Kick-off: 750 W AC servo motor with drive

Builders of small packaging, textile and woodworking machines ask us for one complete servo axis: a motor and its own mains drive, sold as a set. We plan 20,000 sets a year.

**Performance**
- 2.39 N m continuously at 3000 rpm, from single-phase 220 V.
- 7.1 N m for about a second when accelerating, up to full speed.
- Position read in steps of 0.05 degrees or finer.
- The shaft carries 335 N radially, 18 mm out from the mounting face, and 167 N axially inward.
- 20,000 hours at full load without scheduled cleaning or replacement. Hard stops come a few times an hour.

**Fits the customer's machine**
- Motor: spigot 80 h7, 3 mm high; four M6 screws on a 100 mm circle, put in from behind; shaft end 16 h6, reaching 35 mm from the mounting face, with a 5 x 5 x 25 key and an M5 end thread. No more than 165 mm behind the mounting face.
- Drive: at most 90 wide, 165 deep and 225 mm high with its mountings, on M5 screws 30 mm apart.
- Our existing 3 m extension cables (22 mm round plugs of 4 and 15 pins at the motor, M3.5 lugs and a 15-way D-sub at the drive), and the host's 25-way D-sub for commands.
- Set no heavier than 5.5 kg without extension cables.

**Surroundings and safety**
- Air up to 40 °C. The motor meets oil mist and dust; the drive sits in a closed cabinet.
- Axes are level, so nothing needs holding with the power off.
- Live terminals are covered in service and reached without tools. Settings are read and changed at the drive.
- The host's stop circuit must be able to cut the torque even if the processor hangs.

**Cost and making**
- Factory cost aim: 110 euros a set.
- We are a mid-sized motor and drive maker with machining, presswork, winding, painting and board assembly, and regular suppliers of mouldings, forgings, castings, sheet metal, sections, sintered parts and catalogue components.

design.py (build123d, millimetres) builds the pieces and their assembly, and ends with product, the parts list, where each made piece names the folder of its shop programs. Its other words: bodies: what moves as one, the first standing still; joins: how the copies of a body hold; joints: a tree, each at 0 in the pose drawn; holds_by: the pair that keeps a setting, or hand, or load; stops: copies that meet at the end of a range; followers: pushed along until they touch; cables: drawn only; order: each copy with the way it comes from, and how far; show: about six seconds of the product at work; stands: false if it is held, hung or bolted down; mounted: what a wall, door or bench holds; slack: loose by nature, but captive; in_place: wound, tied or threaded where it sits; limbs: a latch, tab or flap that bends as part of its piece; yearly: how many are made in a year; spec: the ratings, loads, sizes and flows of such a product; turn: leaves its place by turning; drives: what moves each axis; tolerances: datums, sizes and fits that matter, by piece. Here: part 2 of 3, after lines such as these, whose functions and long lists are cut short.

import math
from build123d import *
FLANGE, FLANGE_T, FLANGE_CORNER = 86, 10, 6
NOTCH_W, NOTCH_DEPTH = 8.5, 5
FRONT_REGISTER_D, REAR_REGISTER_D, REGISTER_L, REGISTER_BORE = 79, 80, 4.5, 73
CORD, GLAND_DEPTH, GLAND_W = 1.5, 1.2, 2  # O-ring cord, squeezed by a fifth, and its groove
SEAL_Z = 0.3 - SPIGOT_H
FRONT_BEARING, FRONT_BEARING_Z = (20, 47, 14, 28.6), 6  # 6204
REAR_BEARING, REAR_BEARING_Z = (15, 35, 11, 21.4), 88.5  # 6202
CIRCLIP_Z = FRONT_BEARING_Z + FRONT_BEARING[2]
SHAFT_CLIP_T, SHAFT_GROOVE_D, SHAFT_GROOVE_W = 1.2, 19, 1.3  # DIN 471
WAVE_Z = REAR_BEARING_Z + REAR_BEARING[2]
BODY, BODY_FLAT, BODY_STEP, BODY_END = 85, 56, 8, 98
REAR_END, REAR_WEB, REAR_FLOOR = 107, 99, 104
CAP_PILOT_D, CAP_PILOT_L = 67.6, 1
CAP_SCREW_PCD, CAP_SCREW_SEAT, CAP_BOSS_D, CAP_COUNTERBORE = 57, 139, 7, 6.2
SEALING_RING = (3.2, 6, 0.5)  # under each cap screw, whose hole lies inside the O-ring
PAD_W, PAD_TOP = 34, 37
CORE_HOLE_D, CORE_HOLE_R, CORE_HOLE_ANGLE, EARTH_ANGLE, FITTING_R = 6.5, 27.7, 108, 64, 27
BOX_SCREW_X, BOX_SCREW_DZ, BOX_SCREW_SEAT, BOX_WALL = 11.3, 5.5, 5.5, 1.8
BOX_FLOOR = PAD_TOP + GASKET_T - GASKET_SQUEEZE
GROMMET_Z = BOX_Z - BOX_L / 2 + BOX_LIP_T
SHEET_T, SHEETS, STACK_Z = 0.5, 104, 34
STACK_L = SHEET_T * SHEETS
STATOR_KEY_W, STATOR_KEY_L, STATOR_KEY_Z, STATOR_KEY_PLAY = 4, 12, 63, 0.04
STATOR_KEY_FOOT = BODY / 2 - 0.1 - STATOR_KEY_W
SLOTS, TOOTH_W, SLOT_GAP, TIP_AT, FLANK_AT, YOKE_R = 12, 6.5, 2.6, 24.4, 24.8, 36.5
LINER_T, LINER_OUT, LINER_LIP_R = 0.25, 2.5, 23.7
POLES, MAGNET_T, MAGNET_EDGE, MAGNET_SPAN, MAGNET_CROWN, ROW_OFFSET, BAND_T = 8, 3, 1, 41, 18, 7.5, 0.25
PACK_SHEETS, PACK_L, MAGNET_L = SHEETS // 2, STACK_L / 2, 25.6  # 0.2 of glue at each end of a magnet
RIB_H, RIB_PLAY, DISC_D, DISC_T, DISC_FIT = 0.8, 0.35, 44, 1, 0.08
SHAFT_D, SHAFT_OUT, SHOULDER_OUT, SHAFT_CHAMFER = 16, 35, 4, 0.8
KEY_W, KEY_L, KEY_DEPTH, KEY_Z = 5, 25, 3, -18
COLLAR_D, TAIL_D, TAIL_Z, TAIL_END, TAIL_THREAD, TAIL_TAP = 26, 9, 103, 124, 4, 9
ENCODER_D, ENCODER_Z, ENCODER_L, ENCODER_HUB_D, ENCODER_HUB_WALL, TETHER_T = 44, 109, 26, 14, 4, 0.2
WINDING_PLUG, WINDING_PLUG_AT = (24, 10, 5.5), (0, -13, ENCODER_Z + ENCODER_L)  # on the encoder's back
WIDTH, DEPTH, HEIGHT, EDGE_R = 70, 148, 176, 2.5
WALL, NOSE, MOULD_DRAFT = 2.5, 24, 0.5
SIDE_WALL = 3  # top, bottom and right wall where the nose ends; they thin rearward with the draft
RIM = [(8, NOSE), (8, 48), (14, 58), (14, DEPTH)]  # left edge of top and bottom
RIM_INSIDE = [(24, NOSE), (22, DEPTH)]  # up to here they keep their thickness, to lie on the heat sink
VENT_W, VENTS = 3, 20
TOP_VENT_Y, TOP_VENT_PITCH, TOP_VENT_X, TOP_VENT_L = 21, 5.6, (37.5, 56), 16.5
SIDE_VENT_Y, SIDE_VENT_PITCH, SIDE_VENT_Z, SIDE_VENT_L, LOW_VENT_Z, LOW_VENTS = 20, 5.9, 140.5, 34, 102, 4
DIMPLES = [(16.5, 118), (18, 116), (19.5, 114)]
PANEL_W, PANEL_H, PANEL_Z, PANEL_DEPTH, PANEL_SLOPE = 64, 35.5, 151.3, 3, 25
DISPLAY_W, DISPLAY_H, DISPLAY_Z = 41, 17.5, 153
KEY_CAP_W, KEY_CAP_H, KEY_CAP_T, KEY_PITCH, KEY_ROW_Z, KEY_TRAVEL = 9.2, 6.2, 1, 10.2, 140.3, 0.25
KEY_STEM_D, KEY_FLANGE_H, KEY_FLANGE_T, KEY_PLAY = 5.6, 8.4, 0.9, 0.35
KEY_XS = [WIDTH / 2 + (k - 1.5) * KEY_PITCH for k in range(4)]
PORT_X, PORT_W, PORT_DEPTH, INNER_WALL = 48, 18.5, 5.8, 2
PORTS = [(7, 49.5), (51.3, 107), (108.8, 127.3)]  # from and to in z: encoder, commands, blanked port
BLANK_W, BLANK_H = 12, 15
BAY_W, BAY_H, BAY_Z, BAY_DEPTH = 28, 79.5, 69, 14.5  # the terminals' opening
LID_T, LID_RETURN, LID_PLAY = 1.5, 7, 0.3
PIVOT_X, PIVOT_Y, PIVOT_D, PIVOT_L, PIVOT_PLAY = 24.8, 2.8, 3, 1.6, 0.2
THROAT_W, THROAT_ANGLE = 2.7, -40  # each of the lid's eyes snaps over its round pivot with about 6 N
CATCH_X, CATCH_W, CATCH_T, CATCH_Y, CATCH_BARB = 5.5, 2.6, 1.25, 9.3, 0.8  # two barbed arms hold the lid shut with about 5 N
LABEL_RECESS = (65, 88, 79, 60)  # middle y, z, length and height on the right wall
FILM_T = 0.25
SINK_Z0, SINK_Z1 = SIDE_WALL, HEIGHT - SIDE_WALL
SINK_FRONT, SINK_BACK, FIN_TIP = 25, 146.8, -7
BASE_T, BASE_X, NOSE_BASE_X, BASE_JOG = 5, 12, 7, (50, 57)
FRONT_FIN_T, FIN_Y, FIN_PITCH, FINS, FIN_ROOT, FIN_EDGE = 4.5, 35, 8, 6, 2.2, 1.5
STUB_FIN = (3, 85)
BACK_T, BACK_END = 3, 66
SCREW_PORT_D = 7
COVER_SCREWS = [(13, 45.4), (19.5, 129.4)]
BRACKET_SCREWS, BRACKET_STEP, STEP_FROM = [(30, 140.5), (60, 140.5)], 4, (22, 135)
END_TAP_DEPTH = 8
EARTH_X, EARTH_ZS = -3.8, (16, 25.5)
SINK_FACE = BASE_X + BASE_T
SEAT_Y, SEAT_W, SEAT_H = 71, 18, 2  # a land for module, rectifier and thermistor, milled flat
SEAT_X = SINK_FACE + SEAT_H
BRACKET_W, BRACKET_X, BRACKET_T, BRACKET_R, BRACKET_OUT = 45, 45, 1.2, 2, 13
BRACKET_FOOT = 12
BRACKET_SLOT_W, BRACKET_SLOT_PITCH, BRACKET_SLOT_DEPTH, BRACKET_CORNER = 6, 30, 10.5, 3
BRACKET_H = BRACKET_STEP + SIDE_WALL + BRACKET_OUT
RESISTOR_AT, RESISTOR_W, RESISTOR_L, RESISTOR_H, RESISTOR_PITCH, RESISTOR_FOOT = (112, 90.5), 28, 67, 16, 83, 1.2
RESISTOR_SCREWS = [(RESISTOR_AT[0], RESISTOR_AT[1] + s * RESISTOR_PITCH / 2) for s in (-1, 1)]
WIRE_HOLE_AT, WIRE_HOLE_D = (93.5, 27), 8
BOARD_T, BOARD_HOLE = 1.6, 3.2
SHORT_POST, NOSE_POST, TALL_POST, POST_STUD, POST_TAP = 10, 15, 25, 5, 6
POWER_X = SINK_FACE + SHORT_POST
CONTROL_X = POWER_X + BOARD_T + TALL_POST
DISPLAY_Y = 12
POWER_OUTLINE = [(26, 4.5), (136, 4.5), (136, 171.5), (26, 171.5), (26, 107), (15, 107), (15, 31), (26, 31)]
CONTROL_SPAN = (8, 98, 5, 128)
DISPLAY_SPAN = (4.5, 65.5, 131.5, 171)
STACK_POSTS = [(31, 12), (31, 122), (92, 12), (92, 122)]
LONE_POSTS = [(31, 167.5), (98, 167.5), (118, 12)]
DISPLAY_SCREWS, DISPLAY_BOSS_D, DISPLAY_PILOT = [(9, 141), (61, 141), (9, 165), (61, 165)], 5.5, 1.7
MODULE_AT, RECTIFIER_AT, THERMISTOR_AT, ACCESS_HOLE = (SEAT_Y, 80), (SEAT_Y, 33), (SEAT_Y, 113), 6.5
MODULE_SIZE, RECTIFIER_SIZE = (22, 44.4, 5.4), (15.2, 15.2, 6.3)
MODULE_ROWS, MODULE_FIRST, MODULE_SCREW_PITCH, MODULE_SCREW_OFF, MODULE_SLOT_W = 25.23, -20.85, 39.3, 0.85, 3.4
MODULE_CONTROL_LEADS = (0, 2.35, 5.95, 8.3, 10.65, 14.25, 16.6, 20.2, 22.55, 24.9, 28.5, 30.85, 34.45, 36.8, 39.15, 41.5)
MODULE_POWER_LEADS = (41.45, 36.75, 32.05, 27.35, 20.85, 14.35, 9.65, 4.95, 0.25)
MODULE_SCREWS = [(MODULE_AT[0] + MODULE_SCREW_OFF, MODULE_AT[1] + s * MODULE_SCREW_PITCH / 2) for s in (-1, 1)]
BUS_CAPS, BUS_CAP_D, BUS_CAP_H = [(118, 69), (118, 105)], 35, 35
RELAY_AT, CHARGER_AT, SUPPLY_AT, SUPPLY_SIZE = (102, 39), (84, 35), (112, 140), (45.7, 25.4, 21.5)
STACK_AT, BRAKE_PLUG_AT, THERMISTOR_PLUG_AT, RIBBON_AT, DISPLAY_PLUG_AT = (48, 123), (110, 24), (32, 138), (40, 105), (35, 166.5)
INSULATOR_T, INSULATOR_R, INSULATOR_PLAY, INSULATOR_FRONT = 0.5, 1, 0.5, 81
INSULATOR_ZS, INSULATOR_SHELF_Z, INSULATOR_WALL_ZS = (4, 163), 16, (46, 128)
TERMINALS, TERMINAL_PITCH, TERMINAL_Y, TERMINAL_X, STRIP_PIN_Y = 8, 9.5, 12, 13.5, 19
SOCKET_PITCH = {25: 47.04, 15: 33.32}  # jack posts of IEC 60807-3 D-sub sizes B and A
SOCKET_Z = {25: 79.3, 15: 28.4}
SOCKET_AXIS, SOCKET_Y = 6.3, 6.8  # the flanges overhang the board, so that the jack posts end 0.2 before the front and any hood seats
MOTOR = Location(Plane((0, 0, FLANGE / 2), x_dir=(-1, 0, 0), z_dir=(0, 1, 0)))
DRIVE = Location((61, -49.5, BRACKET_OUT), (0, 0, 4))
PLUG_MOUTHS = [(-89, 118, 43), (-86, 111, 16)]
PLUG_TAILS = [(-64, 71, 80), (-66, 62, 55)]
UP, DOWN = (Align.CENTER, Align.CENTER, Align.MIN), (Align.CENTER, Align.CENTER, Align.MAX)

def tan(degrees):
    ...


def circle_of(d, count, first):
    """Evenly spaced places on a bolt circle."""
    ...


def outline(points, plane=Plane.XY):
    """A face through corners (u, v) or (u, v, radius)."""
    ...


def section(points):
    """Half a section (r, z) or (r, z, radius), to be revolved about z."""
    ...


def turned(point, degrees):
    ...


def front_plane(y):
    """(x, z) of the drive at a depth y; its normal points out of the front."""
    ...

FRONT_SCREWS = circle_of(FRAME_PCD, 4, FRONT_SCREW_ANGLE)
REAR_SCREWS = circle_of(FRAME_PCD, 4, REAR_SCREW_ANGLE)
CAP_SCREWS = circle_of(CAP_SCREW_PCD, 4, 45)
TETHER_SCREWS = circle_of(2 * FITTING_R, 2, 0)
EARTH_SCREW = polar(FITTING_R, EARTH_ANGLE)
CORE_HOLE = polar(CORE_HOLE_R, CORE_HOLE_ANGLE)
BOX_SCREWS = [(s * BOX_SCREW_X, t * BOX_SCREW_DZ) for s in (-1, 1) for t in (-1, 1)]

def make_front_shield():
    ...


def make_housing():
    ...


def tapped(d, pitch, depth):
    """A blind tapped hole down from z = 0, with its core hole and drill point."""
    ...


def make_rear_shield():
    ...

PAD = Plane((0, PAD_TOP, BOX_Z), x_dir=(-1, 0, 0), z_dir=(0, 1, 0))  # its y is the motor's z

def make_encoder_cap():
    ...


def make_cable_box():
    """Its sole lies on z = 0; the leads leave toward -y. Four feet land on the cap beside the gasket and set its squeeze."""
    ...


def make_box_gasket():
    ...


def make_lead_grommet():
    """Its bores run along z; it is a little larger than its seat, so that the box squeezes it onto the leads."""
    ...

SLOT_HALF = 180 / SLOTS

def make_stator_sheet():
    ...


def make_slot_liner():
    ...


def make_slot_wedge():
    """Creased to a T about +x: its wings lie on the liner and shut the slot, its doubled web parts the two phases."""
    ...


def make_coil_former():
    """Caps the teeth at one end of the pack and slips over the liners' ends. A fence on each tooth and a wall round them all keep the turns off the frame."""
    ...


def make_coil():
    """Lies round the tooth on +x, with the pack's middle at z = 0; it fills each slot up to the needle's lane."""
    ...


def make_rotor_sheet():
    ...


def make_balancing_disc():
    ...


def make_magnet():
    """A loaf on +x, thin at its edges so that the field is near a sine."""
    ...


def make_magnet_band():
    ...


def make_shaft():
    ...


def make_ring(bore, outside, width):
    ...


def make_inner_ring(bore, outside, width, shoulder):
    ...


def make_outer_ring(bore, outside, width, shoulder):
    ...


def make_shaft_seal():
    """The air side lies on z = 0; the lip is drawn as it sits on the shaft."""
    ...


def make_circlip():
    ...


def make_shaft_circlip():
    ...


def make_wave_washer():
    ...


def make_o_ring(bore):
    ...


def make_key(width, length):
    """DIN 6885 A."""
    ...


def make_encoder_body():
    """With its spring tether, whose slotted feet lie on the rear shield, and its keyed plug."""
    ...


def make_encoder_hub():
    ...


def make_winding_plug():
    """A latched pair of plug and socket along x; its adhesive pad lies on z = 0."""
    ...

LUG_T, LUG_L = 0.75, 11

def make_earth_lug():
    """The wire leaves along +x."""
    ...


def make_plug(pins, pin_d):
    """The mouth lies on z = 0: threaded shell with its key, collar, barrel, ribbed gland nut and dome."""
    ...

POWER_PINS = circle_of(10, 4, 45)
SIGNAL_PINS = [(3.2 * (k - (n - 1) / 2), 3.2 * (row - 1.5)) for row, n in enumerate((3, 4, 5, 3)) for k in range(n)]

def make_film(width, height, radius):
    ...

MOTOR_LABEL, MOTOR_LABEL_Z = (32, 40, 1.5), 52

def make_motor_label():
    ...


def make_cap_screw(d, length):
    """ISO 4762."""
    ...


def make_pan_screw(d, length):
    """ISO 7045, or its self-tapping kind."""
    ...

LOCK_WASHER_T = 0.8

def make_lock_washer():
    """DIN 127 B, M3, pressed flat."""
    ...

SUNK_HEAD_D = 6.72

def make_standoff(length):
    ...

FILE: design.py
# ================================================================ drive: heat sink, brackets and cover
def sink_outline(stock=0):
    """The extruded section, clockwise from the front fin's tip; stock is left on the land for milling."""
    face, nose_face = SINK_FACE, NOSE_BASE_X + BASE_T
    root_x = lambda y: NOSE_BASE_X + (BASE_X - NOSE_BASE_X) * min(max((y - BASE_JOG[0] - 3) / 4, 0), 1)

    def fin(tip, y):
        a, b = y - FIN_ROOT / 2, y + FIN_ROOT / 2
        return [(root_x(y), a, 0.8), (tip, y - FIN_EDGE / 2, 0.6), (tip, y + FIN_EDGE / 2, 0.6), (root_x(y), b, 0.8)]

    fins = [p for k in range(FINS) for p in fin(FIN_TIP, FIN_Y + k * FIN_PITCH) + ([(NOSE_BASE_X, BASE_JOG[0] + 3), (BASE_X, BASE_JOG[1])] if k == 2 else [])]
    r, back = SCREW_PORT_D / 2, SINK_BACK - BACK_T
    rear_ports = [p for x, y in BRACKET_SCREWS[::-1] for p in ((x + r, back, 0.8), (x + r, y - r, r - 0.5), (x - r, y - r, r - 0.5), (x - r, back, 0.8))]
    side_port = lambda x, y, wall: [(wall, y + r, 0.8), (x + r, y + r, r - 1.5), (x + r, y - r, r - 1.5), (wall, y - r, 0.8)]
    land = [(face, SEAT_Y + SEAT_W / 2, 0.8), (SEAT_X + stock, SEAT_Y + SEAT_W / 2), (SEAT_X + stock, SEAT_Y - SEAT_W / 2), (face, SEAT_Y - SEAT_W / 2, 0.8)]
    return [(FIN_TIP, SINK_FRONT, 0.5), (FIN_TIP, SINK_FRONT + FRONT_FIN_T, 0.5), (NOSE_BASE_X, SINK_FRONT + FRONT_FIN_T, 0.8), *fins, *fin(*STUB_FIN),
            (BASE_X, back, 1.5), (FIN_TIP, back, 0.6), (FIN_TIP, SINK_BACK, 0.6), (BACK_END, SINK_BACK, 0.6), (BACK_END, back, 0.6), *rear_ports,
            (face, back, 1.5), *side_port(*COVER_SCREWS[1], face), *land, (face, COVER_SCREWS[0][1] - r, 2), (nose_face, COVER_SCREWS[0][1] - r, 0.8), (nose_face, SINK_FRONT, 0.5)]


SINK_TAPS, SEAT_TAPS = [*STACK_POSTS, *LONE_POSTS, *RESISTOR_SCREWS], [RECTIFIER_AT, *MODULE_SCREWS, THERMISTOR_AT]
SINK_ENDS = [(SINK_Z1, 1), (SINK_Z0, -1)]


def make_heat_sink():
    thread = tapped(3, 0.5, END_TAP_DEPTH)
    with BuildPart() as sink:
        extrude(outline(sink_outline(), Plane.XY.offset(SINK_Z0)), SINK_Z1 - SINK_Z0)
        for z, way in SINK_ENDS:
            step = z - way * BRACKET_STEP
            with Locations((*STEP_FROM, z)):
                Box(WIDTH, WIDTH, 2 * BRACKET_STEP, align=(Align.MIN, Align.MIN, Align.CENTER), mode=Mode.SUBTRACT)
            with Locations(*[Location(at, (0 if way > 0 else 180, 0, 0)) for at in [(*p, z) for p in COVER_SCREWS] + [(*p, step) for p in BRACKET_SCREWS]]):
                add(thread, mode=Mode.SUBTRACT)
        with BuildSketch(Plane.YZ):
            with Locations(*SINK_TAPS, *SEAT_TAPS):
                Circle(3 / 2)
            with Locations(WIRE_HOLE_AT):
                Circle(WIRE_HOLE_D / 2)
        extrude(amount=SEAT_X, mode=Mode.SUBTRACT)
        with BuildSketch(front_plane(SINK_FRONT)):
            with Locations(*[(EARTH_X, z) for z in EARTH_ZS]):
                Circle(3 / 2)
        extrude(amount=-FRONT_FIN_T, mode=Mode.SUBTRACT)
    return sink.part


def bracket_ear():
    """The upright's outline, (x, z) from the foot's underside: two open slots and chamfered corners."""
    half, r, low = BRACKET_W / 2, BRACKET_SLOT_W / 2, BRACKET_H - BRACKET_SLOT_DEPTH
    x = BRACKET_SLOT_PITCH / 2
    right = [(half, 0), (half, BRACKET_H - BRACKET_CORNER, 1), (half - BRACKET_CORNER, BRACKET_H, 0.6), (x + r, BRACKET_H, 0.6), (x + r, low, r - 0.1), (x - r, low, r - 0.1), (x - r, BRACKET_H, 1.5)]
    return right + [(-p[0], *p[1:]) for p in right[::-1]]


def make_bracket():
    """The foot lies on z = 0 and runs to -y from the mounting face at y = 0."""
    t, r = BRACKET_T, BRACKET_R
    with BuildPart() as bracket:
        angle = outline([(-BRACKET_FOOT, 0), (0, 0, r + t), (0, BRACKET_H), (-t, BRACKET_H), (-t, t, r), (-BRACKET_FOOT, t)], Plane.YZ)
        extrude(angle, BRACKET_W / 2, both=True)
        extrude(outline(bracket_ear(), Plane.XZ), BRACKET_FOOT, mode=Mode.INTERSECT)
        with Locations(*[(x - BRACKET_X, y - DEPTH) for x, y in BRACKET_SCREWS]):
            Hole(3.4 / 2)
    return bracket.part


def wall_at(y):
    """Thickness of the cover's top, bottom and right wall at a depth y."""
    return SIDE_WALL - (y - NOSE) * tan(MOULD_DRAFT)


def cover_room(end=DEPTH + 1):
    """The plain room inside the cover."""
    with BuildPart() as room:
        for y in (WALL, end):
            wall = wall_at(y)
            left = WALL + (NOSE - y) * tan(MOULD_DRAFT)
            add(outline([(left, wall), (WIDTH - wall, wall), (WIDTH - wall, HEIGHT - wall), (left, HEIGHT - wall)], front_plane(y)))
        loft(ruled=True)
    return room.part


def top_vents():
    with BuildSketch() as vents:
        with Locations(*[(x, TOP_VENT_Y + k * TOP_VENT_PITCH) for x in TOP_VENT_X for k in range(VENTS)]):
            SlotOverall(TOP_VENT_L, VENT_W)
    return vents.sketch


def side_vents():
    ys = [SIDE_VENT_Y + k * SIDE_VENT_PITCH for k in range(VENTS)]
    with BuildSketch(Plane.YZ.offset(WIDTH)) as vents:
        with Locations(*[(y, SIDE_VENT_Z) for y in ys], *[(y, LOW_VENT_Z) for y in ys[-LOW_VENTS:]]):
            SlotOverall(SIDE_VENT_L, VENT_W, rotation=90)
    return vents.sketch


def block(x, z, width, height, y0, y1, taper, radius=0):
    """A drafted block on the front, of that size at y0; it shrinks toward y1."""
    with BuildPart() as part:
        for y, less in ((y0, 0), (y1, 2 * abs(y1 - y0) * tan(taper))):
            with BuildSketch(front_plane(y)):
                with Locations((x, z)):
                    RectangleRounded(width - less, height - less, radius) if radius else Rectangle(width - less, height - less)
        loft(ruled=True)
    return part.part


def front_recesses():
    """What the front of the cover sinks in by: the panel and the three ports."""
    return [block(WIDTH / 2, PANEL_Z, PANEL_W, PANEL_H, 0, PANEL_DEPTH, PANEL_SLOPE, 1),
            *[block(PORT_X, (a + b) / 2, PORT_W, b - a, 0, PORT_DEPTH, 1, 0.5) for a, b in PORTS]]


def terminal_bay():
    """The terminals' opening, open to the front and to the left."""
    return block(BAY_W / 2 - 2, BAY_Z, BAY_W + 4, BAY_H, 0, BAY_DEPTH, MOULD_DRAFT)


SOCKET_X = CONTROL_X - SOCKET_AXIS


def socket_length(ways):
    return SOCKET_PITCH[ways] + 6


def make_cover():
    lean = NOSE * tan(1)
    room, recesses, bay, top, side = cover_room(), front_recesses(), terminal_bay(), top_vents(), side_vents()
    low, high = PORTS[0][0], PORTS[-1][1]
    backs = [block(WIDTH / 2, PANEL_Z, PANEL_W + 2 * INNER_WALL, PANEL_H + 2 * INNER_WALL, WALL, PANEL_DEPTH + INNER_WALL, PANEL_SLOPE, 1),
             block(PORT_X, (low + high) / 2, PORT_W + 2 * INNER_WALL, high - low + 2 * INNER_WALL, WALL, PORT_DEPTH + INNER_WALL, 1, 1.5),
             block((BAY_W + INNER_WALL + 1) / 2, BAY_Z, BAY_W + INNER_WALL - 1, BAY_H + 2 * INNER_WALL, WALL, BAY_DEPTH - 1, 1)]
    with BuildPart() as cover:
        # shell
        extrude(outline([(lean, 0), (WIDTH, 0), (WIDTH, DEPTH), (0, DEPTH), (0, NOSE)]), HEIGHT)
        fillet(cover.edges().filter_by(lambda e: e.center().Y < DEPTH - 1 and (e.center().X > 1 or e.center().Y < NOSE - 1)), EDGE_R)
        add(room, mode=Mode.SUBTRACT)
        for z in (0, SINK_Z1):
            extrude(outline([(0.5, NOSE), *RIM_INSIDE, (0.5, DEPTH)], Plane.XY.offset(z)), SIDE_WALL)
        extrude(outline([(FIN_TIP, NOSE), *RIM, (FIN_TIP, DEPTH)]), HEIGHT, mode=Mode.SUBTRACT)
        # front: panel, ports and terminal bay
        add(backs)
        add([*recesses, bay], mode=Mode.SUBTRACT)
        with BuildSketch(front_plane(PANEL_DEPTH)):
            with Locations((WIDTH / 2, DISPLAY_Z)):
                Rectangle(DISPLAY_W - 3, DISPLAY_H - 3)
            with Locations((WIDTH / 2, KEY_ROW_Z)):
                RectangleRounded(KEY_XS[-1] - KEY_XS[0] + KEY_CAP_W + 2 * KEY_PLAY, KEY_CAP_H + 2 * KEY_PLAY, 1)
        extrude(amount=-INNER_WALL, mode=Mode.SUBTRACT)
        with BuildSketch(front_plane(PORT_DEPTH)):
            for ways, z in SOCKET_Z.items():
                with Locations((SOCKET_X, z)):
                    Rectangle(13.4, socket_length(ways) + 0.8)
        extrude(amount=-INNER_WALL, mode=Mode.SUBTRACT)
        with BuildSketch(front_plane(PORT_DEPTH)):  # the groove round the knock-out that blanks the third port
            with Locations((PORT_X, sum(PORTS[2]) / 2)):
                Rectangle(BLANK_W + 2, BLANK_H + 2)
                Rectangle(BLANK_W, BLANK_H, mode=Mode.SUBTRACT)
        extrude(amount=-1, mode=Mode.SUBTRACT)
        # the lid's pivots, the ledges that it shuts on and the notches for its catches
        for way in (-1, 1):
            edge = BAY_Z + way * BAY_H / 2
            with BuildSketch(Plane((PIVOT_X, PIVOT_Y, edge))):
                Circle(PIVOT_D / 2)
            extrude(amount=PIVOT_L, both=True)
            add(block(1.5, edge, 1.6, 4, BAY_DEPTH + 0.5, LID_RETURN, 1))
            add(block(CATCH_X, edge, CATCH_W + 2, 3 * INNER_WALL, BAY_DEPTH, CATCH_Y, 1), mode=Mode.SUBTRACT)
        # bosses for the display board
        with Locations(*[Plane((x, DISPLAY_Y, z), z_dir=(0, -1, 0)).location for x, z in DISPLAY_SCREWS]):
            Cone(DISPLAY_BOSS_D / 2 - 0.3, DISPLAY_BOSS_D / 2 - 0.15, DISPLAY_Y - PANEL_DEPTH - 1, align=UP)
            Cone(DISPLAY_PILOT / 2 + 0.04, DISPLAY_PILOT / 2 - 0.04, 6.5, align=UP, mode=Mode.SUBTRACT)
        # vents
        extrude(top, SIDE_WALL + 0.5, mode=Mode.SUBTRACT)
        extrude(Pos(0, 0, HEIGHT) * top, -SIDE_WALL - 0.5, mode=Mode.SUBTRACT)
        extrude(side, -SIDE_WALL - 0.5, mode=Mode.SUBTRACT)
        with Locations((WIDTH, *LABEL_RECESS[:2])):
            Box(2 * FILM_T, *LABEL_RECESS[2:], mode=Mode.SUBTRACT)
        with Locations(*[(x, y, HEIGHT) for x, y in DIMPLES]):
            Hole(0.7, 1)
        # screw holes, and the notches that pass the brackets
        with Locations(*[(x, y, HEIGHT) for x, y in COVER_SCREWS], *[Location((x, y, 0), (180, 0, 0)) for x, y in COVER_SCREWS]):
            CounterSinkHole(3.4 / 2, SUNK_HEAD_D / 2, SIDE_WALL, 90)
        with Locations((BRACKET_X, DEPTH, 0), (BRACKET_X, DEPTH, HEIGHT)):
            Box(BRACKET_W + 0.6, 2 * BRACKET_T + 1, 2 * SIDE_WALL, mode=Mode.SUBTRACT)
    return cover.part


LID_H, LID_CHEEK = BAY_H - 2 * LID_PLAY, 1.5


def catch_outline(way):
    """(y, z) of the upper or lower arm; both flanks of its barb are ramps."""
    end, foot = LID_H / 2, CATCH_Y - 0.1
    tip = foot + 2.5 * CATCH_BARB
    return [(y, way * z) for y, z in ((LID_T, end - CATCH_T), (tip, end - CATCH_T), (tip, end), (foot + CATCH_BARB, end + CATCH_BARB), (foot, end), (LID_T, end))]


def lid_eye():
    """The bore for a pivot, with its flared throat; its middle is the origin."""
    half, land, end = THROAT_W / 2, PIVOT_D / 2, PIVOT_Y + 0.2
    side = [(0, half), (land, half), (end, half + (end - land) * tan(15))]
    throat = outline([turned(p, THROAT_ANGLE) for p in side + [(u, -v) for u, v in side[::-1]]])
    with BuildPart() as eye:
        with BuildSketch():
            Circle((PIVOT_D + PIVOT_PLAY) / 2)
            add(throat)
        extrude(amount=LID_CHEEK, both=True)
    return eye.part


def make_terminal_lid():
    """In the drive's x and y, with its middle at z = 0. The throats of its eyes are narrower than the pivots and, with the lid open, face into the bay:
    a shutting finger doesn't unhook it, and forced past its stop it snaps off."""
    edge, tail, eye = NOSE * tan(1), PIVOT_X + PIVOT_Y, lid_eye()
    with BuildPart() as lid:
        plate = [(edge, 0, EDGE_R), (PIVOT_X, 0), (PIVOT_X, LID_T), (edge + LID_T, LID_T, EDGE_R - LID_T), (edge + LID_T - 0.25, LID_RETURN), (edge - 0.15, LID_RETURN)]
        extrude(outline(plate), LID_H / 2, both=True)
        with BuildSketch(Plane.XY.offset(-LID_H / 2)):  # the rounded back of the hinge
            with Locations((PIVOT_X, PIVOT_Y)):
                Circle(PIVOT_Y)
            Rectangle(2 * tail, 2 * LID_T, mode=Mode.INTERSECT)
        extrude(amount=LID_H)
        with BuildSketch(Plane.XY.offset(LID_H / 2 - LID_CHEEK), Plane.XY.offset(-LID_H / 2)):
            with Locations((PIVOT_X, PIVOT_Y)):
                Circle(PIVOT_Y)
                Rectangle(PIVOT_Y, PIVOT_Y, align=(Align.MAX, Align.MAX))
        extrude(amount=LID_CHEEK)
        with Locations((PIVOT_X, PIVOT_Y, LID_H / 2), (PIVOT_X, PIVOT_Y, -LID_H / 2)):
            add(eye, mode=Mode.SUBTRACT)
        for way in (-1, 1):
            extrude(outline(catch_outline(way), Plane.YZ.offset(CATCH_X)), CATCH_W / 2, both=True)
        with Locations((edge + 0.2, LID_RETURN, 0)):  # a nib for the finger nail
            Box(2, 1.2, 4, align=(Align.CENTER, Align.MAX, Align.CENTER))
    return lid.part


OVERLAY_W, OVERLAY_H = PANEL_W - 3.2, PANEL_H - 3.2


def overlay_opening():
    """One opening for the red window and the row of keys under it, about the panel's middle."""
    top, waist, low = DISPLAY_Z + DISPLAY_H / 2 - PANEL_Z, DISPLAY_Z - DISPLAY_H / 2 - PANEL_Z, KEY_ROW_Z - KEY_CAP_H / 2 - KEY_PLAY - PANEL_Z
    keys = KEY_XS[-1] - WIDTH / 2 + KEY_CAP_W / 2 + KEY_PLAY
    right = [(keys, low), (keys, waist), (DISPLAY_W / 2, waist), (DISPLAY_W / 2, top)]
    return right + [(-u, v) for u, v in right[::-1]]


def make_overlay():
    with BuildPart() as overlay:
        add(make_film(OVERLAY_W, OVERLAY_H, 1))
        extrude(outline(overlay_opening()), FILM_T, mode=Mode.SUBTRACT)
    return overlay.part


RED_WINDOW = (DISPLAY_W - 0.2, DISPLAY_H - 0.2, 0.5)


def make_red_window():
    return make_film(*RED_WINDOW)


SWITCH_H, BUTTON_D, BUTTON_GRIP, BUTTON_PLAY = 7, 3.5, 2, 0.2
KEY_FLOAT = 0.4  # more than switch, boss and cap scatter together, so that the panel holds no key down
KEY_FACE = PANEL_DEPTH - 0.5 - KEY_CAP_T  # how far behind the front the keys' faces lie
KEY_SHOULDER = KEY_FACE - PANEL_DEPTH - INNER_WALL - KEY_FLOAT


def make_key_cap():
    """Its face lies on z = 0. The stem, toward -z, slips over a switch's button; the flange keeps it behind the panel."""
    floor, flange = KEY_FACE - (DISPLAY_Y - SWITCH_H), KEY_SHOULDER - KEY_FLANGE_T
    with BuildPart() as cap:
        with BuildSketch(Plane.XY.offset(KEY_SHOULDER)):
            RectangleRounded(KEY_CAP_W, KEY_CAP_H, 1)
        extrude(amount=-KEY_SHOULDER, taper=1)
        with BuildSketch(Plane.XY.offset(flange)):
            RectangleRounded(KEY_CAP_W, KEY_FLANGE_H, 0.5)
        extrude(amount=KEY_FLANGE_T)
        with Locations((0, 0, flange)):
            Cone(KEY_STEM_D / 2 - 0.05, KEY_STEM_D / 2, flange - floor + BUTTON_GRIP, align=DOWN)
        with Locations((0, 0, floor)):
            Cylinder((BUTTON_D + BUTTON_PLAY) / 2, BUTTON_GRIP, align=DOWN, mode=Mode.SUBTRACT)
    return cap.part


def insulator_cuts():
    """(y, z, width, height, radius) of the openings for standoffs, screw tips and grommet."""
    posts = [(*p, 7, 7, 3.4) for p in STACK_POSTS + LONE_POSTS[2:] + RESISTOR_SCREWS if p[0] > BASE_JOG[1]]
    return [(*WIRE_HOLE_AT, 12, 12, 5.9), *posts]


# The backs of the sheet's step and wall in y; the underside of its shelf and the top of its wall, from the base
INSULATOR_STEP_Y, INSULATOR_WALL_Y = COVER_SCREWS[1][1] - SCREW_PORT_D / 2 - INSULATOR_PLAY, BRACKET_SCREWS[0][1] - SCREW_PORT_D / 2
INSULATOR_SHELF_H, INSULATOR_WALL_H = COVER_SCREWS[1][0] + SCREW_PORT_D / 2 - SINK_FACE, BACK_END - SINK_FACE


def insulator_outline(shelf_end, wall_end):
    """Base, shelf and wall, each narrower than the one before; it narrows ahead of each fold."""
    (low, high), (wall_low, wall_high), lead = INSULATOR_ZS, INSULATOR_WALL_ZS, INSULATOR_R + INSULATOR_T + INSULATOR_PLAY
    base, shelf = INSULATOR_STEP_Y - lead, shelf_end - lead
    return [(INSULATOR_FRONT, low, 1), (base, low, 1), (base, INSULATOR_SHELF_Z), (shelf, INSULATOR_SHELF_Z, 1), (shelf, wall_low), (wall_end, wall_low),
            (wall_end, wall_high), (shelf, wall_high), (shelf, high, 1), (INSULATOR_FRONT, high, 1)]


def make_insulating_sheet():
    t, r, step, wall, shelf = INSULATOR_T, INSULATOR_R, INSULATOR_STEP_Y, INSULATOR_WALL_Y, INSULATOR_SHELF_H
    folded = [(INSULATOR_FRONT, 0), (step, 0, r + t), (step, shelf, r), (wall, shelf, r + t), (wall, INSULATOR_WALL_H),
              (wall - t, INSULATOR_WALL_H), (wall - t, shelf + t, r), (step - t, shelf + t, r + t), (step - t, t, r), (INSULATOR_FRONT, t)]
    with BuildPart() as sheet:
        extrude(outline(folded, Plane.XZ), HEIGHT, dir=(0, 1, 0))
        with BuildSketch():
            add(outline(insulator_outline(wall, DEPTH)))
            for y, z, width, height, radius in insulator_cuts():
                with Locations((y, z)):
                    RectangleRounded(width, height, radius, mode=Mode.SUBTRACT)
        extrude(amount=WIDTH, mode=Mode.INTERSECT)
    return sheet.part


# ================================================================ drive: boards and what is soldered to them
# Each soldered part stands on z = 0, on the board's top; those that lie under the power board hang from z = -BOARD_T.
def row(count, pitch, v=0.0):
    return [(pitch * (k - (count - 1) / 2), v) for k in range(count)]


def column(count, pitch, u=0.0):
    return [(u, v) for v, _ in row(count, pitch)]


def socket_pins(ways):
    """Contact 1 of a socket is on the right when one looks into its mouth with the long row up."""
    return [(u, v) for count, back in ((ways // 2 + 1, -10.54), (ways // 2, -7.7)) for u, v in column(count, 2.77, back)[::-1]]


def socket_locks(ways):
    """The two board locks, which take the plug's force and earth the shell."""
    return column(2, SOCKET_PITCH[ways], -9.12)


# Between the power and the control board
STACK_SIGNALS = "+5V GND IW IV TEMP GND VBUS_P VBUS_N FAULT ENABLE RELAY BRAKE WH WL VH VL UH UL"
STACK_COLUMNS = len(STACK_SIGNALS.split()) // 2

# Pins in the order of their numbers, seen from the board's top, and the holes that take them. The module lies under the board, so its pattern is mirrored.
PINS = {
    "Terminal strip": (column(TERMINALS, TERMINAL_PITCH)[::-1], 1.8),
    "Power module": ([(side * MODULE_ROWS / 2, MODULE_FIRST + v) for side, leads in ((1, MODULE_CONTROL_LEADS), (-1, MODULE_POWER_LEADS)) for v in leads],
                     [1.1] * len(MODULE_CONTROL_LEADS) + [1.5] * len(MODULE_POWER_LEADS)),
    "Rectifier": (circle_of(10.4 * math.sqrt(2), 4, -45), 1.3),
    "Bus capacitor": (row(2, 10)[::-1], 2.0),
    "Bypass relay": ([(8.89, 3.81), (-1.27, 3.81), (-8.89, 3.81), (8.89, -3.81)], 1.3),  # G5Q-1A: 1, 2, 3 and 5
    "Charging resistor": (column(2, 20), 1.1),
    "Auxiliary supply": ([(19.25, -1.5), (19.25, 9.25), (-19.25, 9.25), (-19.25, 1.25)], 1.5),  # IRM-10: AC/N, AC/L, -Vo and +Vo
    "Stacking header": ([(u, v) for u, _ in row(STACK_COLUMNS, 2.54) for v in (-1.27, 1.27)], 1.0),
    "Thermistor plug": (row(2, 2), 0.8),
    "Resistor plug": (row(2, 7.92), 1.6),
    "Command socket": (socket_pins(25), 1.0),
    "Encoder socket": (socket_pins(15), 1.0),
    "Stacking socket": ([(-u, v) for u, _ in row(STACK_COLUMNS, 2.54) for v in (-1.27, 1.27)], 1.0),
    "Ribbon plug": (row(9, 2), 0.8),
    "Display": (row(7, 2.54, -5.08) + row(7, 2.54, 5.08)[::-1], 0.9),
    "Key switch": ([(-3.25, 2.25), (3.25, 2.25), (-3.25, -2.25), (3.25, -2.25)], 1.0),
}


def pin_holes(name):
    """(place, hole) of each pin of a part."""
    places, holes = PINS[name]
    return list(zip(places, holes if isinstance(holes, list) else [holes] * len(places)))


def on_control(y, z):
    """A place of the drive on the control board, whose parts face the power board."""
    return CONTROL_SPAN[1] - y, z


POWER_PARTS = [("Terminal strip", (STRIP_PIN_Y, BAY_Z)), ("Power module", MODULE_AT), ("Rectifier", RECTIFIER_AT), *[("Bus capacitor", p) for p in BUS_CAPS],
               ("Bypass relay", RELAY_AT), ("Charging resistor", CHARGER_AT), ("Auxiliary supply", SUPPLY_AT),
               ("Stacking header", STACK_AT), ("Resistor plug", BRAKE_PLUG_AT), ("Thermistor plug", THERMISTOR_PLUG_AT)]
CONTROL_PARTS = [("Command socket", on_control(SOCKET_Y, SOCKET_Z[25])), ("Encoder socket", on_control(SOCKET_Y, SOCKET_Z[15])),
                 ("Stacking socket", on_control(*STACK_AT)), ("Ribbon plug", on_control(*RIBBON_AT))]
DISPLAY_PARTS = [("Display", (WIDTH / 2, DISPLAY_Z)), *[("Key switch", (x, KEY_ROW_Z)) for x in KEY_XS], ("Ribbon plug", DISPLAY_PLUG_AT)]
POWER_HOLES = [(p, BOARD_HOLE) for p in STACK_POSTS + LONE_POSTS] + [(p, ACCESS_HOLE) for p in MODULE_SCREWS + [RECTIFIER_AT]] + [(WIRE_HOLE_AT, WIRE_HOLE_D)]
CONTROL_HOLES = [(on_control(*p), BOARD_HOLE) for p in STACK_POSTS]
DISPLAY_HOLES = [(p, 2.4) for p in DISPLAY_SCREWS]


def span_outline(u0, u1, v0, v1):
    return [(u0, v0), (u1, v0), (u1, v1), (u0, v1)]


CONTROL_OUTLINE = span_outline(0, CONTROL_SPAN[1] - CONTROL_SPAN[0], *CONTROL_SPAN[2:])
DISPLAY_OUTLINE = span_outline(*DISPLAY_SPAN)
BOARD_CORNER = 1


def bare_board(corners, holes, parts):
    pins = [((x + u, y + v), hole) for name, (x, y) in parts for (u, v), hole in pin_holes(name)]
    with BuildPart() as board:
        with BuildSketch():
            add(outline([(*p, BOARD_CORNER) for p in corners]))
            for d in {d for _, d in holes + pins}:
                with Locations(*[at for at, size in holes + pins if size == d]):
                    Circle(d / 2, mode=Mode.SUBTRACT)
        extrude(amount=BOARD_T)
    return board.part


def make_power_board():
    return bare_board(POWER_OUTLINE, POWER_HOLES, POWER_PARTS)


def make_control_board():
    locks = [((x + u, y + v), BOARD_HOLE) for ways, z in SOCKET_Z.items() for x, y in [on_control(SOCKET_Y, z)] for u, v in socket_locks(ways)]
    return bare_board(CONTROL_OUTLINE, CONTROL_HOLES + locks, CONTROL_PARTS)


def make_display_board():
    return bare_board(DISPLAY_OUTLINE, DISPLAY_HOLES, DISPLAY_PARTS)


def pins_of(name, z0=-BOARD_T - 1.2, z1=0.5):
    with BuildPart() as pins:
        with BuildSketch(Plane.XY.offset(z0)):
            for at, hole in pin_holes(name):
                with Locations(at):
                    Circle(hole / 2 - 0.1)
        extrude(amount=z1 - z0)
    return pins.part


def make_cased_part(name, length, width, height):
    """A plain potted or moulded case on its pins."""
    pins = pins_of(name)
    with BuildPart() as part:
        Box(length, width, height, align=UP)
        chamfer(part.faces().sort_by(Axis.Z)[-1].edges(), 0.4)
        add(pins)
    return part.part


def make_bus_capacitor():
    pins, r, top = pins_of("Bus capacitor"), BUS_CAP_D / 2, BUS_CAP_H
    with BuildPart() as can:
        revolve(section([(0, 0), (r, 0, 1), (r, 3), (r - 0.8, 4), (r, 5), (r, top, 1), (r - 3, top), (r - 3, top - 0.4), (0, top - 0.4)]), Axis.Z)
        add(pins)
    return can.part


SINK_BELOW = SEAT_X - POWER_X - BOARD_T  # the heat sink's land, seen from the power board's top


def make_power_module():
    """Lies on the heat sink; its leads are bent up into the board."""
    lead_z = SINK_BELOW + MODULE_SIZE[2] / 2
    pins = pins_of("Power module", lead_z, 1.2)
    with BuildPart() as module:
        with Locations((0, 0, SINK_BELOW)):
            Box(*MODULE_SIZE, align=UP)
        with Locations(*[(u / 2, v, lead_z + 0.2) for u, v in PINS["Power module"][0]]):
            Box(MODULE_ROWS / 2, 0.7, 0.6)
        add(pins)
        with BuildSketch(Plane.XY.offset(SINK_BELOW)):
            with Locations(*column(2, MODULE_SCREW_PITCH + MODULE_SLOT_W, MODULE_SCREW_OFF)):
                SlotCenterToCenter(MODULE_SLOT_W, MODULE_SLOT_W, rotation=90)
        extrude(amount=MODULE_SIZE[2], mode=Mode.SUBTRACT)
    return module.part


def make_rectifier():
    pins = pins_of("Rectifier", SINK_BELOW + 1, 1.2)
    with BuildPart() as bridge:
        with Locations((0, 0, SINK_BELOW)):
            Box(*RECTIFIER_SIZE, align=UP)
        Hole(3.6 / 2)
        add(pins)
    return bridge.part


def make_thermistor():
    """A bead potted in the barrel of a ring lug; the leads leave along +x."""
    with BuildPart() as sensor:
        add(make_earth_lug())
        with BuildSketch(Plane.YZ.offset(LUG_L - 5)):
            with Locations((0, 1.7)):
                Circle(1.2)
        extrude(amount=5.5)
    return sensor.part


TERMINAL_SCREW_L = 6
STRIP_SEAT, STRIP_AXIS = TERMINAL_Y - STRIP_PIN_Y, TERMINAL_X - POWER_X - BOARD_T

def make_terminal_strip():
    """A barrier strip under the power board; its screws face the drive's front."""
    length, seat, axis = TERMINALS * TERMINAL_PITCH + 1.5, STRIP_SEAT, STRIP_AXIS
    reach = -axis - BOARD_T + 6
    pins = pins_of("Terminal strip", -BOARD_T - 1, 1.5)
    with BuildPart() as strip:
        with Locations((seat - 6, 0, -BOARD_T)):
            Box(17, length, reach, align=(Align.MIN, Align.CENTER, Align.MAX))
        with Locations(*[(seat, v, axis + 5) for _, v in PINS["Terminal strip"][0]]):
            Box(7, TERMINAL_PITCH - 1.3, reach, align=(Align.MAX, Align.CENTER, Align.MAX), mode=Mode.SUBTRACT)
        with BuildSketch(Plane.YZ.offset(seat)):
            with Locations(*[(v, axis) for _, v in PINS["Terminal strip"][0]]):
                Circle(3.5 / 2)
        extrude(amount=TERMINAL_SCREW_L + 1, mode=Mode.SUBTRACT)
        add(pins)
    return strip.part


def d_shape(ways, grow):
    """A D-sub's mouth, (across, up) about its axis."""
    long, high = (SOCKET_PITCH[ways] - 8.7) / 2 + grow, 3.95 + grow
    short = long - 2 * high * tan(10)
    return outline([(-short, -high, 2 + grow), (short, -high, 2 + grow), (long, high, 2 + grow), (-long, high, 2 + grow)])


def socket_plane(x):
    return Plane((x, 0, SOCKET_AXIS), x_dir=(0, 1, 0), z_dir=(1, 0, 0))


def lock_straps(ways):
    """From the flange, under the insulator's ends, to the board locks."""
    with BuildPart() as straps:
        with Locations(*column(2, SOCKET_PITCH[ways])):
            Box(11.5, 4.6, 0.5, align=(Align.MAX, Align.CENTER, Align.MIN))
        with Locations(*socket_locks(ways)):
            Cylinder(BOARD_HOLE / 2 - 0.1, BOARD_T + 1.2, align=DOWN)
    return straps.part


def make_socket_body(name, ways):
    """The insulator of a right-angle D-sub; its flange stands at x = 0."""
    pins, mouth, straps = pins_of(name), d_shape(ways, -0.5), lock_straps(ways)
    with BuildPart() as body:
        Box(12.3, socket_length(ways), 2 * SOCKET_AXIS - 0.1, align=(Align.MAX, Align.CENTER, Align.MIN))
        add(straps, mode=Mode.SUBTRACT)
        add(pins)
        extrude(socket_plane(0) * mouth, 7)
        with BuildSketch(socket_plane(7)):
            with Locations(*row(ways // 2 + 1, 2.77, 1.42), *row(ways // 2, 2.77, -1.42)):
                Circle(0.65)
        extrude(amount=-4, mode=Mode.SUBTRACT)
    return body.part


def make_socket_shell(ways):
    """Flange, shell, jack posts and board locks."""
    outer, inner, straps = d_shape(ways, 0), d_shape(ways, -0.5), lock_straps(ways)
    with BuildPart() as shell:
        with BuildSketch(socket_plane(0)):
            RectangleRounded(socket_length(ways), 2 * SOCKET_AXIS - 0.1, 1)
        extrude(amount=0.8)
        extrude(socket_plane(0) * outer, 6.9)
        extrude(socket_plane(0) * inner, 7, mode=Mode.SUBTRACT)
        with BuildSketch(socket_plane(0.8)):
            with Locations(*row(2, SOCKET_PITCH[ways])):
                RegularPolygon(2.4, 6, major_radius=False, rotation=30)
                Circle(1.3, mode=Mode.SUBTRACT)
        extrude(amount=6.2)
        add(straps)
    return shell.part


SOCKET_H = 8.5


def make_stacking_header():
    pins = pins_of("Stacking header", z1=TALL_POST - 3)
    with BuildPart() as header:
        with Locations((0, 0, 0), (0, 0, TALL_POST - SOCKET_H - 2.5)):
            Box(STACK_COLUMNS * 2.54, 5, 2.5, align=UP)
        add(pins)
    return header.part


def make_stacking_socket():
    bores = pins_of("Stacking socket", 2.5, SOCKET_H)
    with BuildPart() as socket:
        add(make_cased_part("Stacking socket", STACK_COLUMNS * 2.54 + 0.5, 5, SOCKET_H))
        add(bores, mode=Mode.SUBTRACT)
    return socket.part


def make_wire_plug(name, length, width, height):
    """A shrouded header with its keyed, latched plug in it."""
    with BuildPart() as plug:
        add(make_cased_part(name, length, width, 0.7 * height))
        Box(length - 1.6, width - 1.6, height, align=UP)
        with Locations((0, width / 2, 0.3 * height)):
            Box(0.3 * length, 1.6, 0.5 * height, align=UP)
    return plug.part


def make_display():
    """Five seven-segment digits."""
    segments = [(0, v, 3.4, 0.7) for v in (-4.2, 0, 4.2)] + [(u, v, 0.7, 3.2) for u in (-2.1, 2.1) for v in (-2.1, 2.1)]
    with BuildPart() as display:
        add(make_cased_part("Display", 37.5, 14, 6.8))
        with BuildSketch(Plane.XY.offset(6.8)):
            for u, v, width, height in segments:
                with Locations(*[(x + u, v) for x, _ in row(5, 7.3)]):
                    Rectangle(width, height)
        extrude(amount=-0.2, mode=Mode.SUBTRACT)
    return display.part


def make_switch_body():
    pins = pins_of("Key switch", z1=1.3)
    with BuildPart() as body:
        Box(6, 6, 3.5, align=UP)
        add(pins)
        with Locations((0, 0, 3.5)):
            Cylinder(BUTTON_D / 2 + 0.1, 0.8 + KEY_TRAVEL, align=DOWN, mode=Mode.SUBTRACT)
    return body.part


def make_switch_button():
    with BuildPart() as button:
        with Locations((0, 0, 2.7)):
            Cylinder(BUTTON_D / 2, SWITCH_H - 2.7, align=UP)
        chamfer(button.edges().sort_by(Axis.Z)[-1], 0.15)
    return button.part


def make_braking_resistor():
    """Its foot lies on z = 0, its length along y."""
    half, end = RESISTOR_W / 2 + 1, RESISTOR_PITCH / 2 + 6
    ear = [(half, RESISTOR_L / 2 + 2, 2), (half - 5, end, 2), (1.7, end), (1.7, end - 7.7, 1.6), (-1.7, end - 7.7, 1.6), (-1.7, end), (5 - half, end, 2), (-half, RESISTOR_L / 2 + 2, 2)]
    with BuildPart() as resistor:
        Box(RESISTOR_W, RESISTOR_L, RESISTOR_H, align=UP)
        fillet(resistor.edges().filter_by(lambda e: e.center().Z > 1), 2)
        extrude(outline(ear + [turned(p, 180) for p in ear]), RESISTOR_FOOT)
    return resistor.part


def make_grommet(hole, panel, lip):
    """Sits in a wall that begins at z = 0."""
    r = hole / 2
    with BuildPart() as grommet:
        revolve(section([(r - lip, -1.5), (r + lip, -1.5, 0.6), (r + lip, 0), (r, 0), (r, panel), (r + lip, panel), (r + lip, panel + 1.5, 0.6), (r - lip, panel + 1.5)]), Axis.Z)
    return grommet.part


# ================================================================ places
def facing(frame, at, normal, x_dir=None):
    """A place in a frame, with a piece's z along normal."""
    return frame * Plane(at, x_dir=x_dir, z_dir=normal).location


def on_axis(z, turn=0):
    return MOTOR * Location((0, 0, z), (0, 0, turn))


def on_side(x, at, way=1):
    """A place (y, z) of the drive at x, with a piece's z to the right (or left)."""
    return facing(DRIVE, (x, *at), (way, 0, 0), (0, way, 0))


def on_front(y, at):
    return facing(DRIVE, (at[0], y, at[1]), (0, -1, 0), (1, 0, 0))


def post_foot(at):
    return SINK_FACE if at[0] > BASE_JOG[1] else NOSE_BASE_X + BASE_T


BOX = MOTOR * PAD.location * Pos(0, 0, BOX_FLOOR - PAD_TOP)
POWER_BOARD = on_side(POWER_X, (0, 0))
CONTROL_BOARD = on_side(CONTROL_X + BOARD_T, (CONTROL_SPAN[1], 0), -1)
DISPLAY_BOARD = on_front(DISPLAY_Y + BOARD_T, (0, 0))
SOLDERED = {}
for board_place, board_parts in ((POWER_BOARD, POWER_PARTS), (CONTROL_BOARD, CONTROL_PARTS), (DISPLAY_BOARD, DISPLAY_PARTS)):
    for part_name, part_at in board_parts:
        SOLDERED.setdefault(part_name, []).append(board_place * Pos(*part_at, BOARD_T))
SOLDERED["Ribbon plug"][1] = DISPLAY_BOARD * Location((*DISPLAY_PLUG_AT, 0), (180, 0, 0))  # on the display board's back
LOWER_POSTS = STACK_POSTS + LONE_POSTS
PLUGS = [Plane(mouth, z_dir=Vector(tail) - Vector(mouth)).location for mouth, tail in zip(PLUG_MOUTHS, PLUG_TAILS)]
THERMISTOR = on_side(SEAT_X, THERMISTOR_AT) * Rot(0, 0, 180)
MAGNET_PLACES = [on_axis(STACK_Z + r * PACK_L + (PACK_L - MAGNET_L) / 2, 360 * k / POLES + (r - 0.5) * ROW_OFFSET) for r in (0, 1) for k in range(POLES)]
# The front pack is turned over.
ROTOR_PLACES = [on_axis(STACK_Z + (k + 1) * SHEET_T) * Rot(0, 180, 0) if k < PACK_SHEETS else on_axis(STACK_Z + k * SHEET_T) for k in range(SHEETS)]
LUG = MOTOR * Location((*EARTH_SCREW, REAR_FLOOR), (0, 0, EARTH_ANGLE + 102))

if __name__ == "__main__":
    stator_sheet, rotor_sheet, magnet = make_stator_sheet(), make_rotor_sheet(), make_magnet()
    liner, wedge, former, coil = make_slot_liner(), make_slot_wedge(), make_coil_former(), make_coil()
    bracket, key_cap, lock_washer = make_bracket(), make_key_cap(), make_lock_washer()
    pan_screw, switch_body, switch_button = make_pan_screw(3, 6), make_switch_body(), make_switch_button()
    assembly = Compound(children=[
        MOTOR * make_housing(),  # Housing-1
        MOTOR * make_front_shield(),  # Front shield-1
        MOTOR * make_rear_shield(),  # Rear shield-1
        MOTOR * make_encoder_cap(),  # Encoder cap-1
        *[on_axis(STACK_Z + k * SHEET_T) * stator_sheet for k in range(SHEETS)],  # Stator sheet
        facing(MOTOR, (0, STATOR_KEY_FOOT, STATOR_KEY_Z), (0, 1, 0), (0, 0, 1)) * make_key(STATOR_KEY_W, STATOR_KEY_L),  # Stator key-1
        *[on_axis(STACK_Z - LINER_OUT, 360 * k / SLOTS) * liner for k in range(SLOTS)],  # Slot liner
        *[on_axis(STACK_Z - LINER_OUT, 360 * k / SLOTS + SLOT_HALF) * wedge for k in range(SLOTS)],  # Slot wedge
        on_axis(STACK_Z) * Rot(180, 0, 0) * former,  # Coil former-1
        on_axis(STACK_Z + STACK_L) * former,  # Coil former-2
        *[on_axis(STACK_Z + STACK_L / 2, 360 * k / SLOTS) * coil for k in range(SLOTS)],  # Coil
        MOTOR * make_shaft(),  # Shaft-1
        *[place * rotor_sheet for place in ROTOR_PLACES],  # Rotor sheet
        *[on_axis(z) * make_balancing_disc() for z in (STACK_Z - DISC_T, STACK_Z + STACK_L)],  # Balancing disc
        *[place * magnet for place in MAGNET_PLACES],  # Magnet
        on_axis(STACK_Z) * make_magnet_band(),  # Magnet band-1
        facing(MOTOR, (0, SHAFT_D / 2 - KEY_DEPTH, KEY_Z), (0, 1, 0), (0, 0, 1)) * make_key(KEY_W, KEY_L),  # Key-1
        on_axis(SEAL_Z) * make_shaft_seal(),  # Shaft seal-1
        on_axis(FRONT_BEARING_Z) * make_inner_ring(*FRONT_BEARING),  # Front bearing inner ring-1
        on_axis(FRONT_BEARING_Z) * make_outer_ring(*FRONT_BEARING),  # Front bearing outer ring-1
        on_axis(CIRCLIP_Z) * make_circlip(),  # Circlip-1
        on_axis(FRONT_BEARING_Z - SHAFT_CLIP_T) * make_shaft_circlip(),  # Shaft circlip-1
        on_axis(REAR_BEARING_Z) * make_inner_ring(*REAR_BEARING),  # Rear bearing inner ring-1
        on_axis(REAR_BEARING_Z) * make_outer_ring(*REAR_BEARING),  # Rear bearing outer ring-1
        on_axis(WAVE_Z) * make_wave_washer(),  # Wave washer-1
        on_axis(FLANGE_T + 1 + GLAND_W / 2) * make_o_ring(FRONT_REGISTER_D - 2 * CORD),  # Front O-ring-1
        on_axis(BODY_END - 1 - GLAND_W / 2) * make_o_ring(REAR_REGISTER_D - 2 * CORD),  # Rear O-ring-1
        on_axis(REAR_END - GLAND_W / 2) * make_o_ring(CAP_PILOT_D + 2 * GLAND_DEPTH - 2 * CORD),  # Cap O-ring-1
        *[facing(MOTOR, (x, y, NOTCH_DEPTH), (0, 0, -1)) * make_cap_screw(4, 12) for x, y in FRONT_SCREWS],  # Front frame screw
        *[MOTOR * Pos(x, y, REAR_END) * make_cap_screw(4, 16) for x, y in REAR_SCREWS],  # Rear frame screw
        MOTOR * make_encoder_body(),  # Encoder body-1
        MOTOR * make_encoder_hub(),  # Encoder hub-1
        MOTOR * Pos(*WINDING_PLUG_AT) * make_winding_plug(),  # Winding plug-1
        on_axis(TAIL_END + ENCODER_HUB_WALL) * make_cap_screw(4, 10),  # Hub screw-1
        *[MOTOR * Pos(x, y, REAR_FLOOR + TETHER_T) * make_pan_screw(3, 5) for x, y in TETHER_SCREWS],  # Tether screw
        MOTOR * Pos(*CORE_HOLE, REAR_WEB) * make_grommet(CORE_HOLE_D, REAR_FLOOR - REAR_WEB, 0.9),  # Core grommet-1
        LUG * make_earth_lug(),  # Earth lug-1
        LUG * Pos(0, 0, LUG_T) * lock_washer,  # Lug washer-1
        LUG * Pos(0, 0, LUG_T + LOCK_WASHER_T) * pan_screw,  # Lug screw-1
        *[MOTOR * Pos(x, y, CAP_SCREW_SEAT) * make_ring(*SEALING_RING) for x, y in CAP_SCREWS],  # Sealing ring
        *[MOTOR * Pos(x, y, CAP_SCREW_SEAT + SEALING_RING[2]) * make_cap_screw(3, 40) for x, y in CAP_SCREWS],  # Cap screw
        MOTOR * PAD.location * make_box_gasket(),  # Box gasket-1
        MOTOR * Pos(0, BOX_FLOOR, GROMMET_Z) * make_lead_grommet(),  # Lead grommet-1
        BOX * make_cable_box(),  # Cable box-1
        *[BOX * Pos(x, y, BOX_SCREW_SEAT) * make_cap_screw(3, 10) for x, y in BOX_SCREWS],  # Box screw
        facing(MOTOR, (0, BODY / 2, MOTOR_LABEL_Z), (0, 1, 0), (-1, 0, 0)) * make_motor_label(),  # Motor label-1
        PLUGS[0] * make_plug(POWER_PINS, 2.4),  # Power plug-1
        PLUGS[1] * make_plug(SIGNAL_PINS, 1),  # Encoder plug-1
        DRIVE * make_heat_sink(),  # Heat sink-1
        DRIVE * Pos(BRACKET_X, DEPTH, SINK_Z1 - BRACKET_STEP) * bracket,  # Bracket-1
        DRIVE * Location((BRACKET_X, DEPTH, SINK_Z0 + BRACKET_STEP), (0, 180, 0)) * bracket,  # Bracket-2
        *[facing(DRIVE, (x, y, z + way * (BRACKET_T - BRACKET_STEP)), (0, 0, way)) * pan_screw for z, way in SINK_ENDS for x, y in BRACKET_SCREWS],  # Bracket screw
        on_side(BASE_X, RESISTOR_AT, -1) * make_braking_resistor(),  # Braking resistor-1
        *[on_side(BASE_X - RESISTOR_FOOT, at, -1) * pan_screw for at in RESISTOR_SCREWS],  # Resistor screw
        on_side(BASE_X, WIRE_HOLE_AT) * make_grommet(WIRE_HOLE_D, BASE_T, 1.3),  # Wire grommet-1
        *[on_front(SINK_FRONT, (EARTH_X, z)) * make_ring(3.2, 7, 0.5) for z in EARTH_ZS],  # Earth washer
        *[on_front(SINK_FRONT - 0.5, (EARTH_X, z)) * lock_washer for z in EARTH_ZS],  # Earth lock washer
        *[on_front(SINK_FRONT - 0.5 - LOCK_WASHER_T, (EARTH_X, z)) * pan_screw for z in EARTH_ZS],  # Earth screw
        on_side(SINK_FACE, (0, 0)) * make_insulating_sheet(),  # Insulating sheet-1
        *[on_side(SINK_FACE, at) * make_standoff(SHORT_POST) for at in LOWER_POSTS if post_foot(at) == SINK_FACE],  # Short standoff
        *[on_side(post_foot(at), at) * make_standoff(NOSE_POST) for at in LOWER_POSTS if post_foot(at) < SINK_FACE],  # Nose standoff
        *[on_side(POWER_X + BOARD_T, at) * make_standoff(TALL_POST) for at in STACK_POSTS],  # Tall standoff
        POWER_BOARD * make_power_board(),  # Power board-1
        *[on_side(POWER_X + BOARD_T, at) * pan_screw for at in LONE_POSTS],  # Power board screw
        SOLDERED["Power module"][0] * make_power_module(),  # Power module-1
        SOLDERED["Rectifier"][0] * make_rectifier(),  # Rectifier-1
        *[on_side(SEAT_X + MODULE_SIZE[2], at) * make_pan_screw(3, 10) for at in MODULE_SCREWS],  # Module screw
        on_side(SEAT_X + RECTIFIER_SIZE[2], RECTIFIER_AT) * make_pan_screw(3, 12),  # Rectifier screw-1
        THERMISTOR * make_thermistor(),  # Thermistor-1
        THERMISTOR * Pos(0, 0, LUG_T) * pan_screw,  # Thermistor screw-1
        SOLDERED["Thermistor plug"][0] * make_wire_plug("Thermistor plug", 5.9, 4.5, 8),  # Thermistor plug-1
        SOLDERED["Terminal strip"][0] * make_terminal_strip(),  # Terminal strip-1
        *[on_front(TERMINAL_Y, (TERMINAL_X, BAY_Z + v)) * make_pan_screw(3.5, TERMINAL_SCREW_L) for _, v in PINS["Terminal strip"][0]],  # Terminal screw
        *[place * make_bus_capacitor() for place in SOLDERED["Bus capacitor"]],  # Bus capacitor
        SOLDERED["Bypass relay"][0] * make_cased_part("Bypass relay", 20.3, 10.3, 15.8),  # Bypass relay-1
        SOLDERED["Charging resistor"][0] * make_cased_part("Charging resistor", 9.5, 22, 9.5),  # Charging resistor-1
        SOLDERED["Auxiliary supply"][0] * make_cased_part("Auxiliary supply", *SUPPLY_SIZE),  # Auxiliary supply-1
        SOLDERED["Stacking header"][0] * make_stacking_header(),  # Stacking header-1
        SOLDERED["Resistor plug"][0] * make_wire_plug("Resistor plug", 11.8, 8.5, 14),  # Resistor plug-1
        CONTROL_BOARD * make_control_board(),  # Control board-1
        *[on_side(CONTROL_X + BOARD_T, at) * pan_screw for at in STACK_POSTS],  # Control board screw
        SOLDERED["Command socket"][0] * make_socket_body("Command socket", 25),  # Command socket-1
        SOLDERED["Command socket"][0] * make_socket_shell(25),  # Command socket shell-1
        SOLDERED["Encoder socket"][0] * make_socket_body("Encoder socket", 15),  # Encoder socket-1
        SOLDERED["Encoder socket"][0] * make_socket_shell(15),  # Encoder socket shell-1
        SOLDERED["Stacking socket"][0] * make_stacking_socket(),  # Stacking socket-1
        *[place * make_wire_plug("Ribbon plug", 19.9, 4.5, 8) for place in SOLDERED["Ribbon plug"]],  # Ribbon plug
        DISPLAY_BOARD * make_display_board(),  # Display board-1
        *[facing(DRIVE, (x, DISPLAY_Y + BOARD_T, z), (0, 1, 0)) * make_pan_screw(2.2, 6.5) for x, z in DISPLAY_SCREWS],  # Display board screw
        SOLDERED["Display"][0] * make_display(),  # Display-1
        *[place * switch_body for place in SOLDERED["Key switch"]],  # Key switch
        *[place * switch_button for place in SOLDERED["Key switch"]],  # Key switch button
        *[on_front(KEY_FACE, (x, KEY_ROW_Z)) * key_cap for x in KEY_XS[::3]],  # Blue key
        *[on_front(KEY_FACE, (x, KEY_ROW_Z)) * key_cap for x in KEY_XS[1:3]],  # Grey key
        DRIVE * make_cover(),  # Cover-1
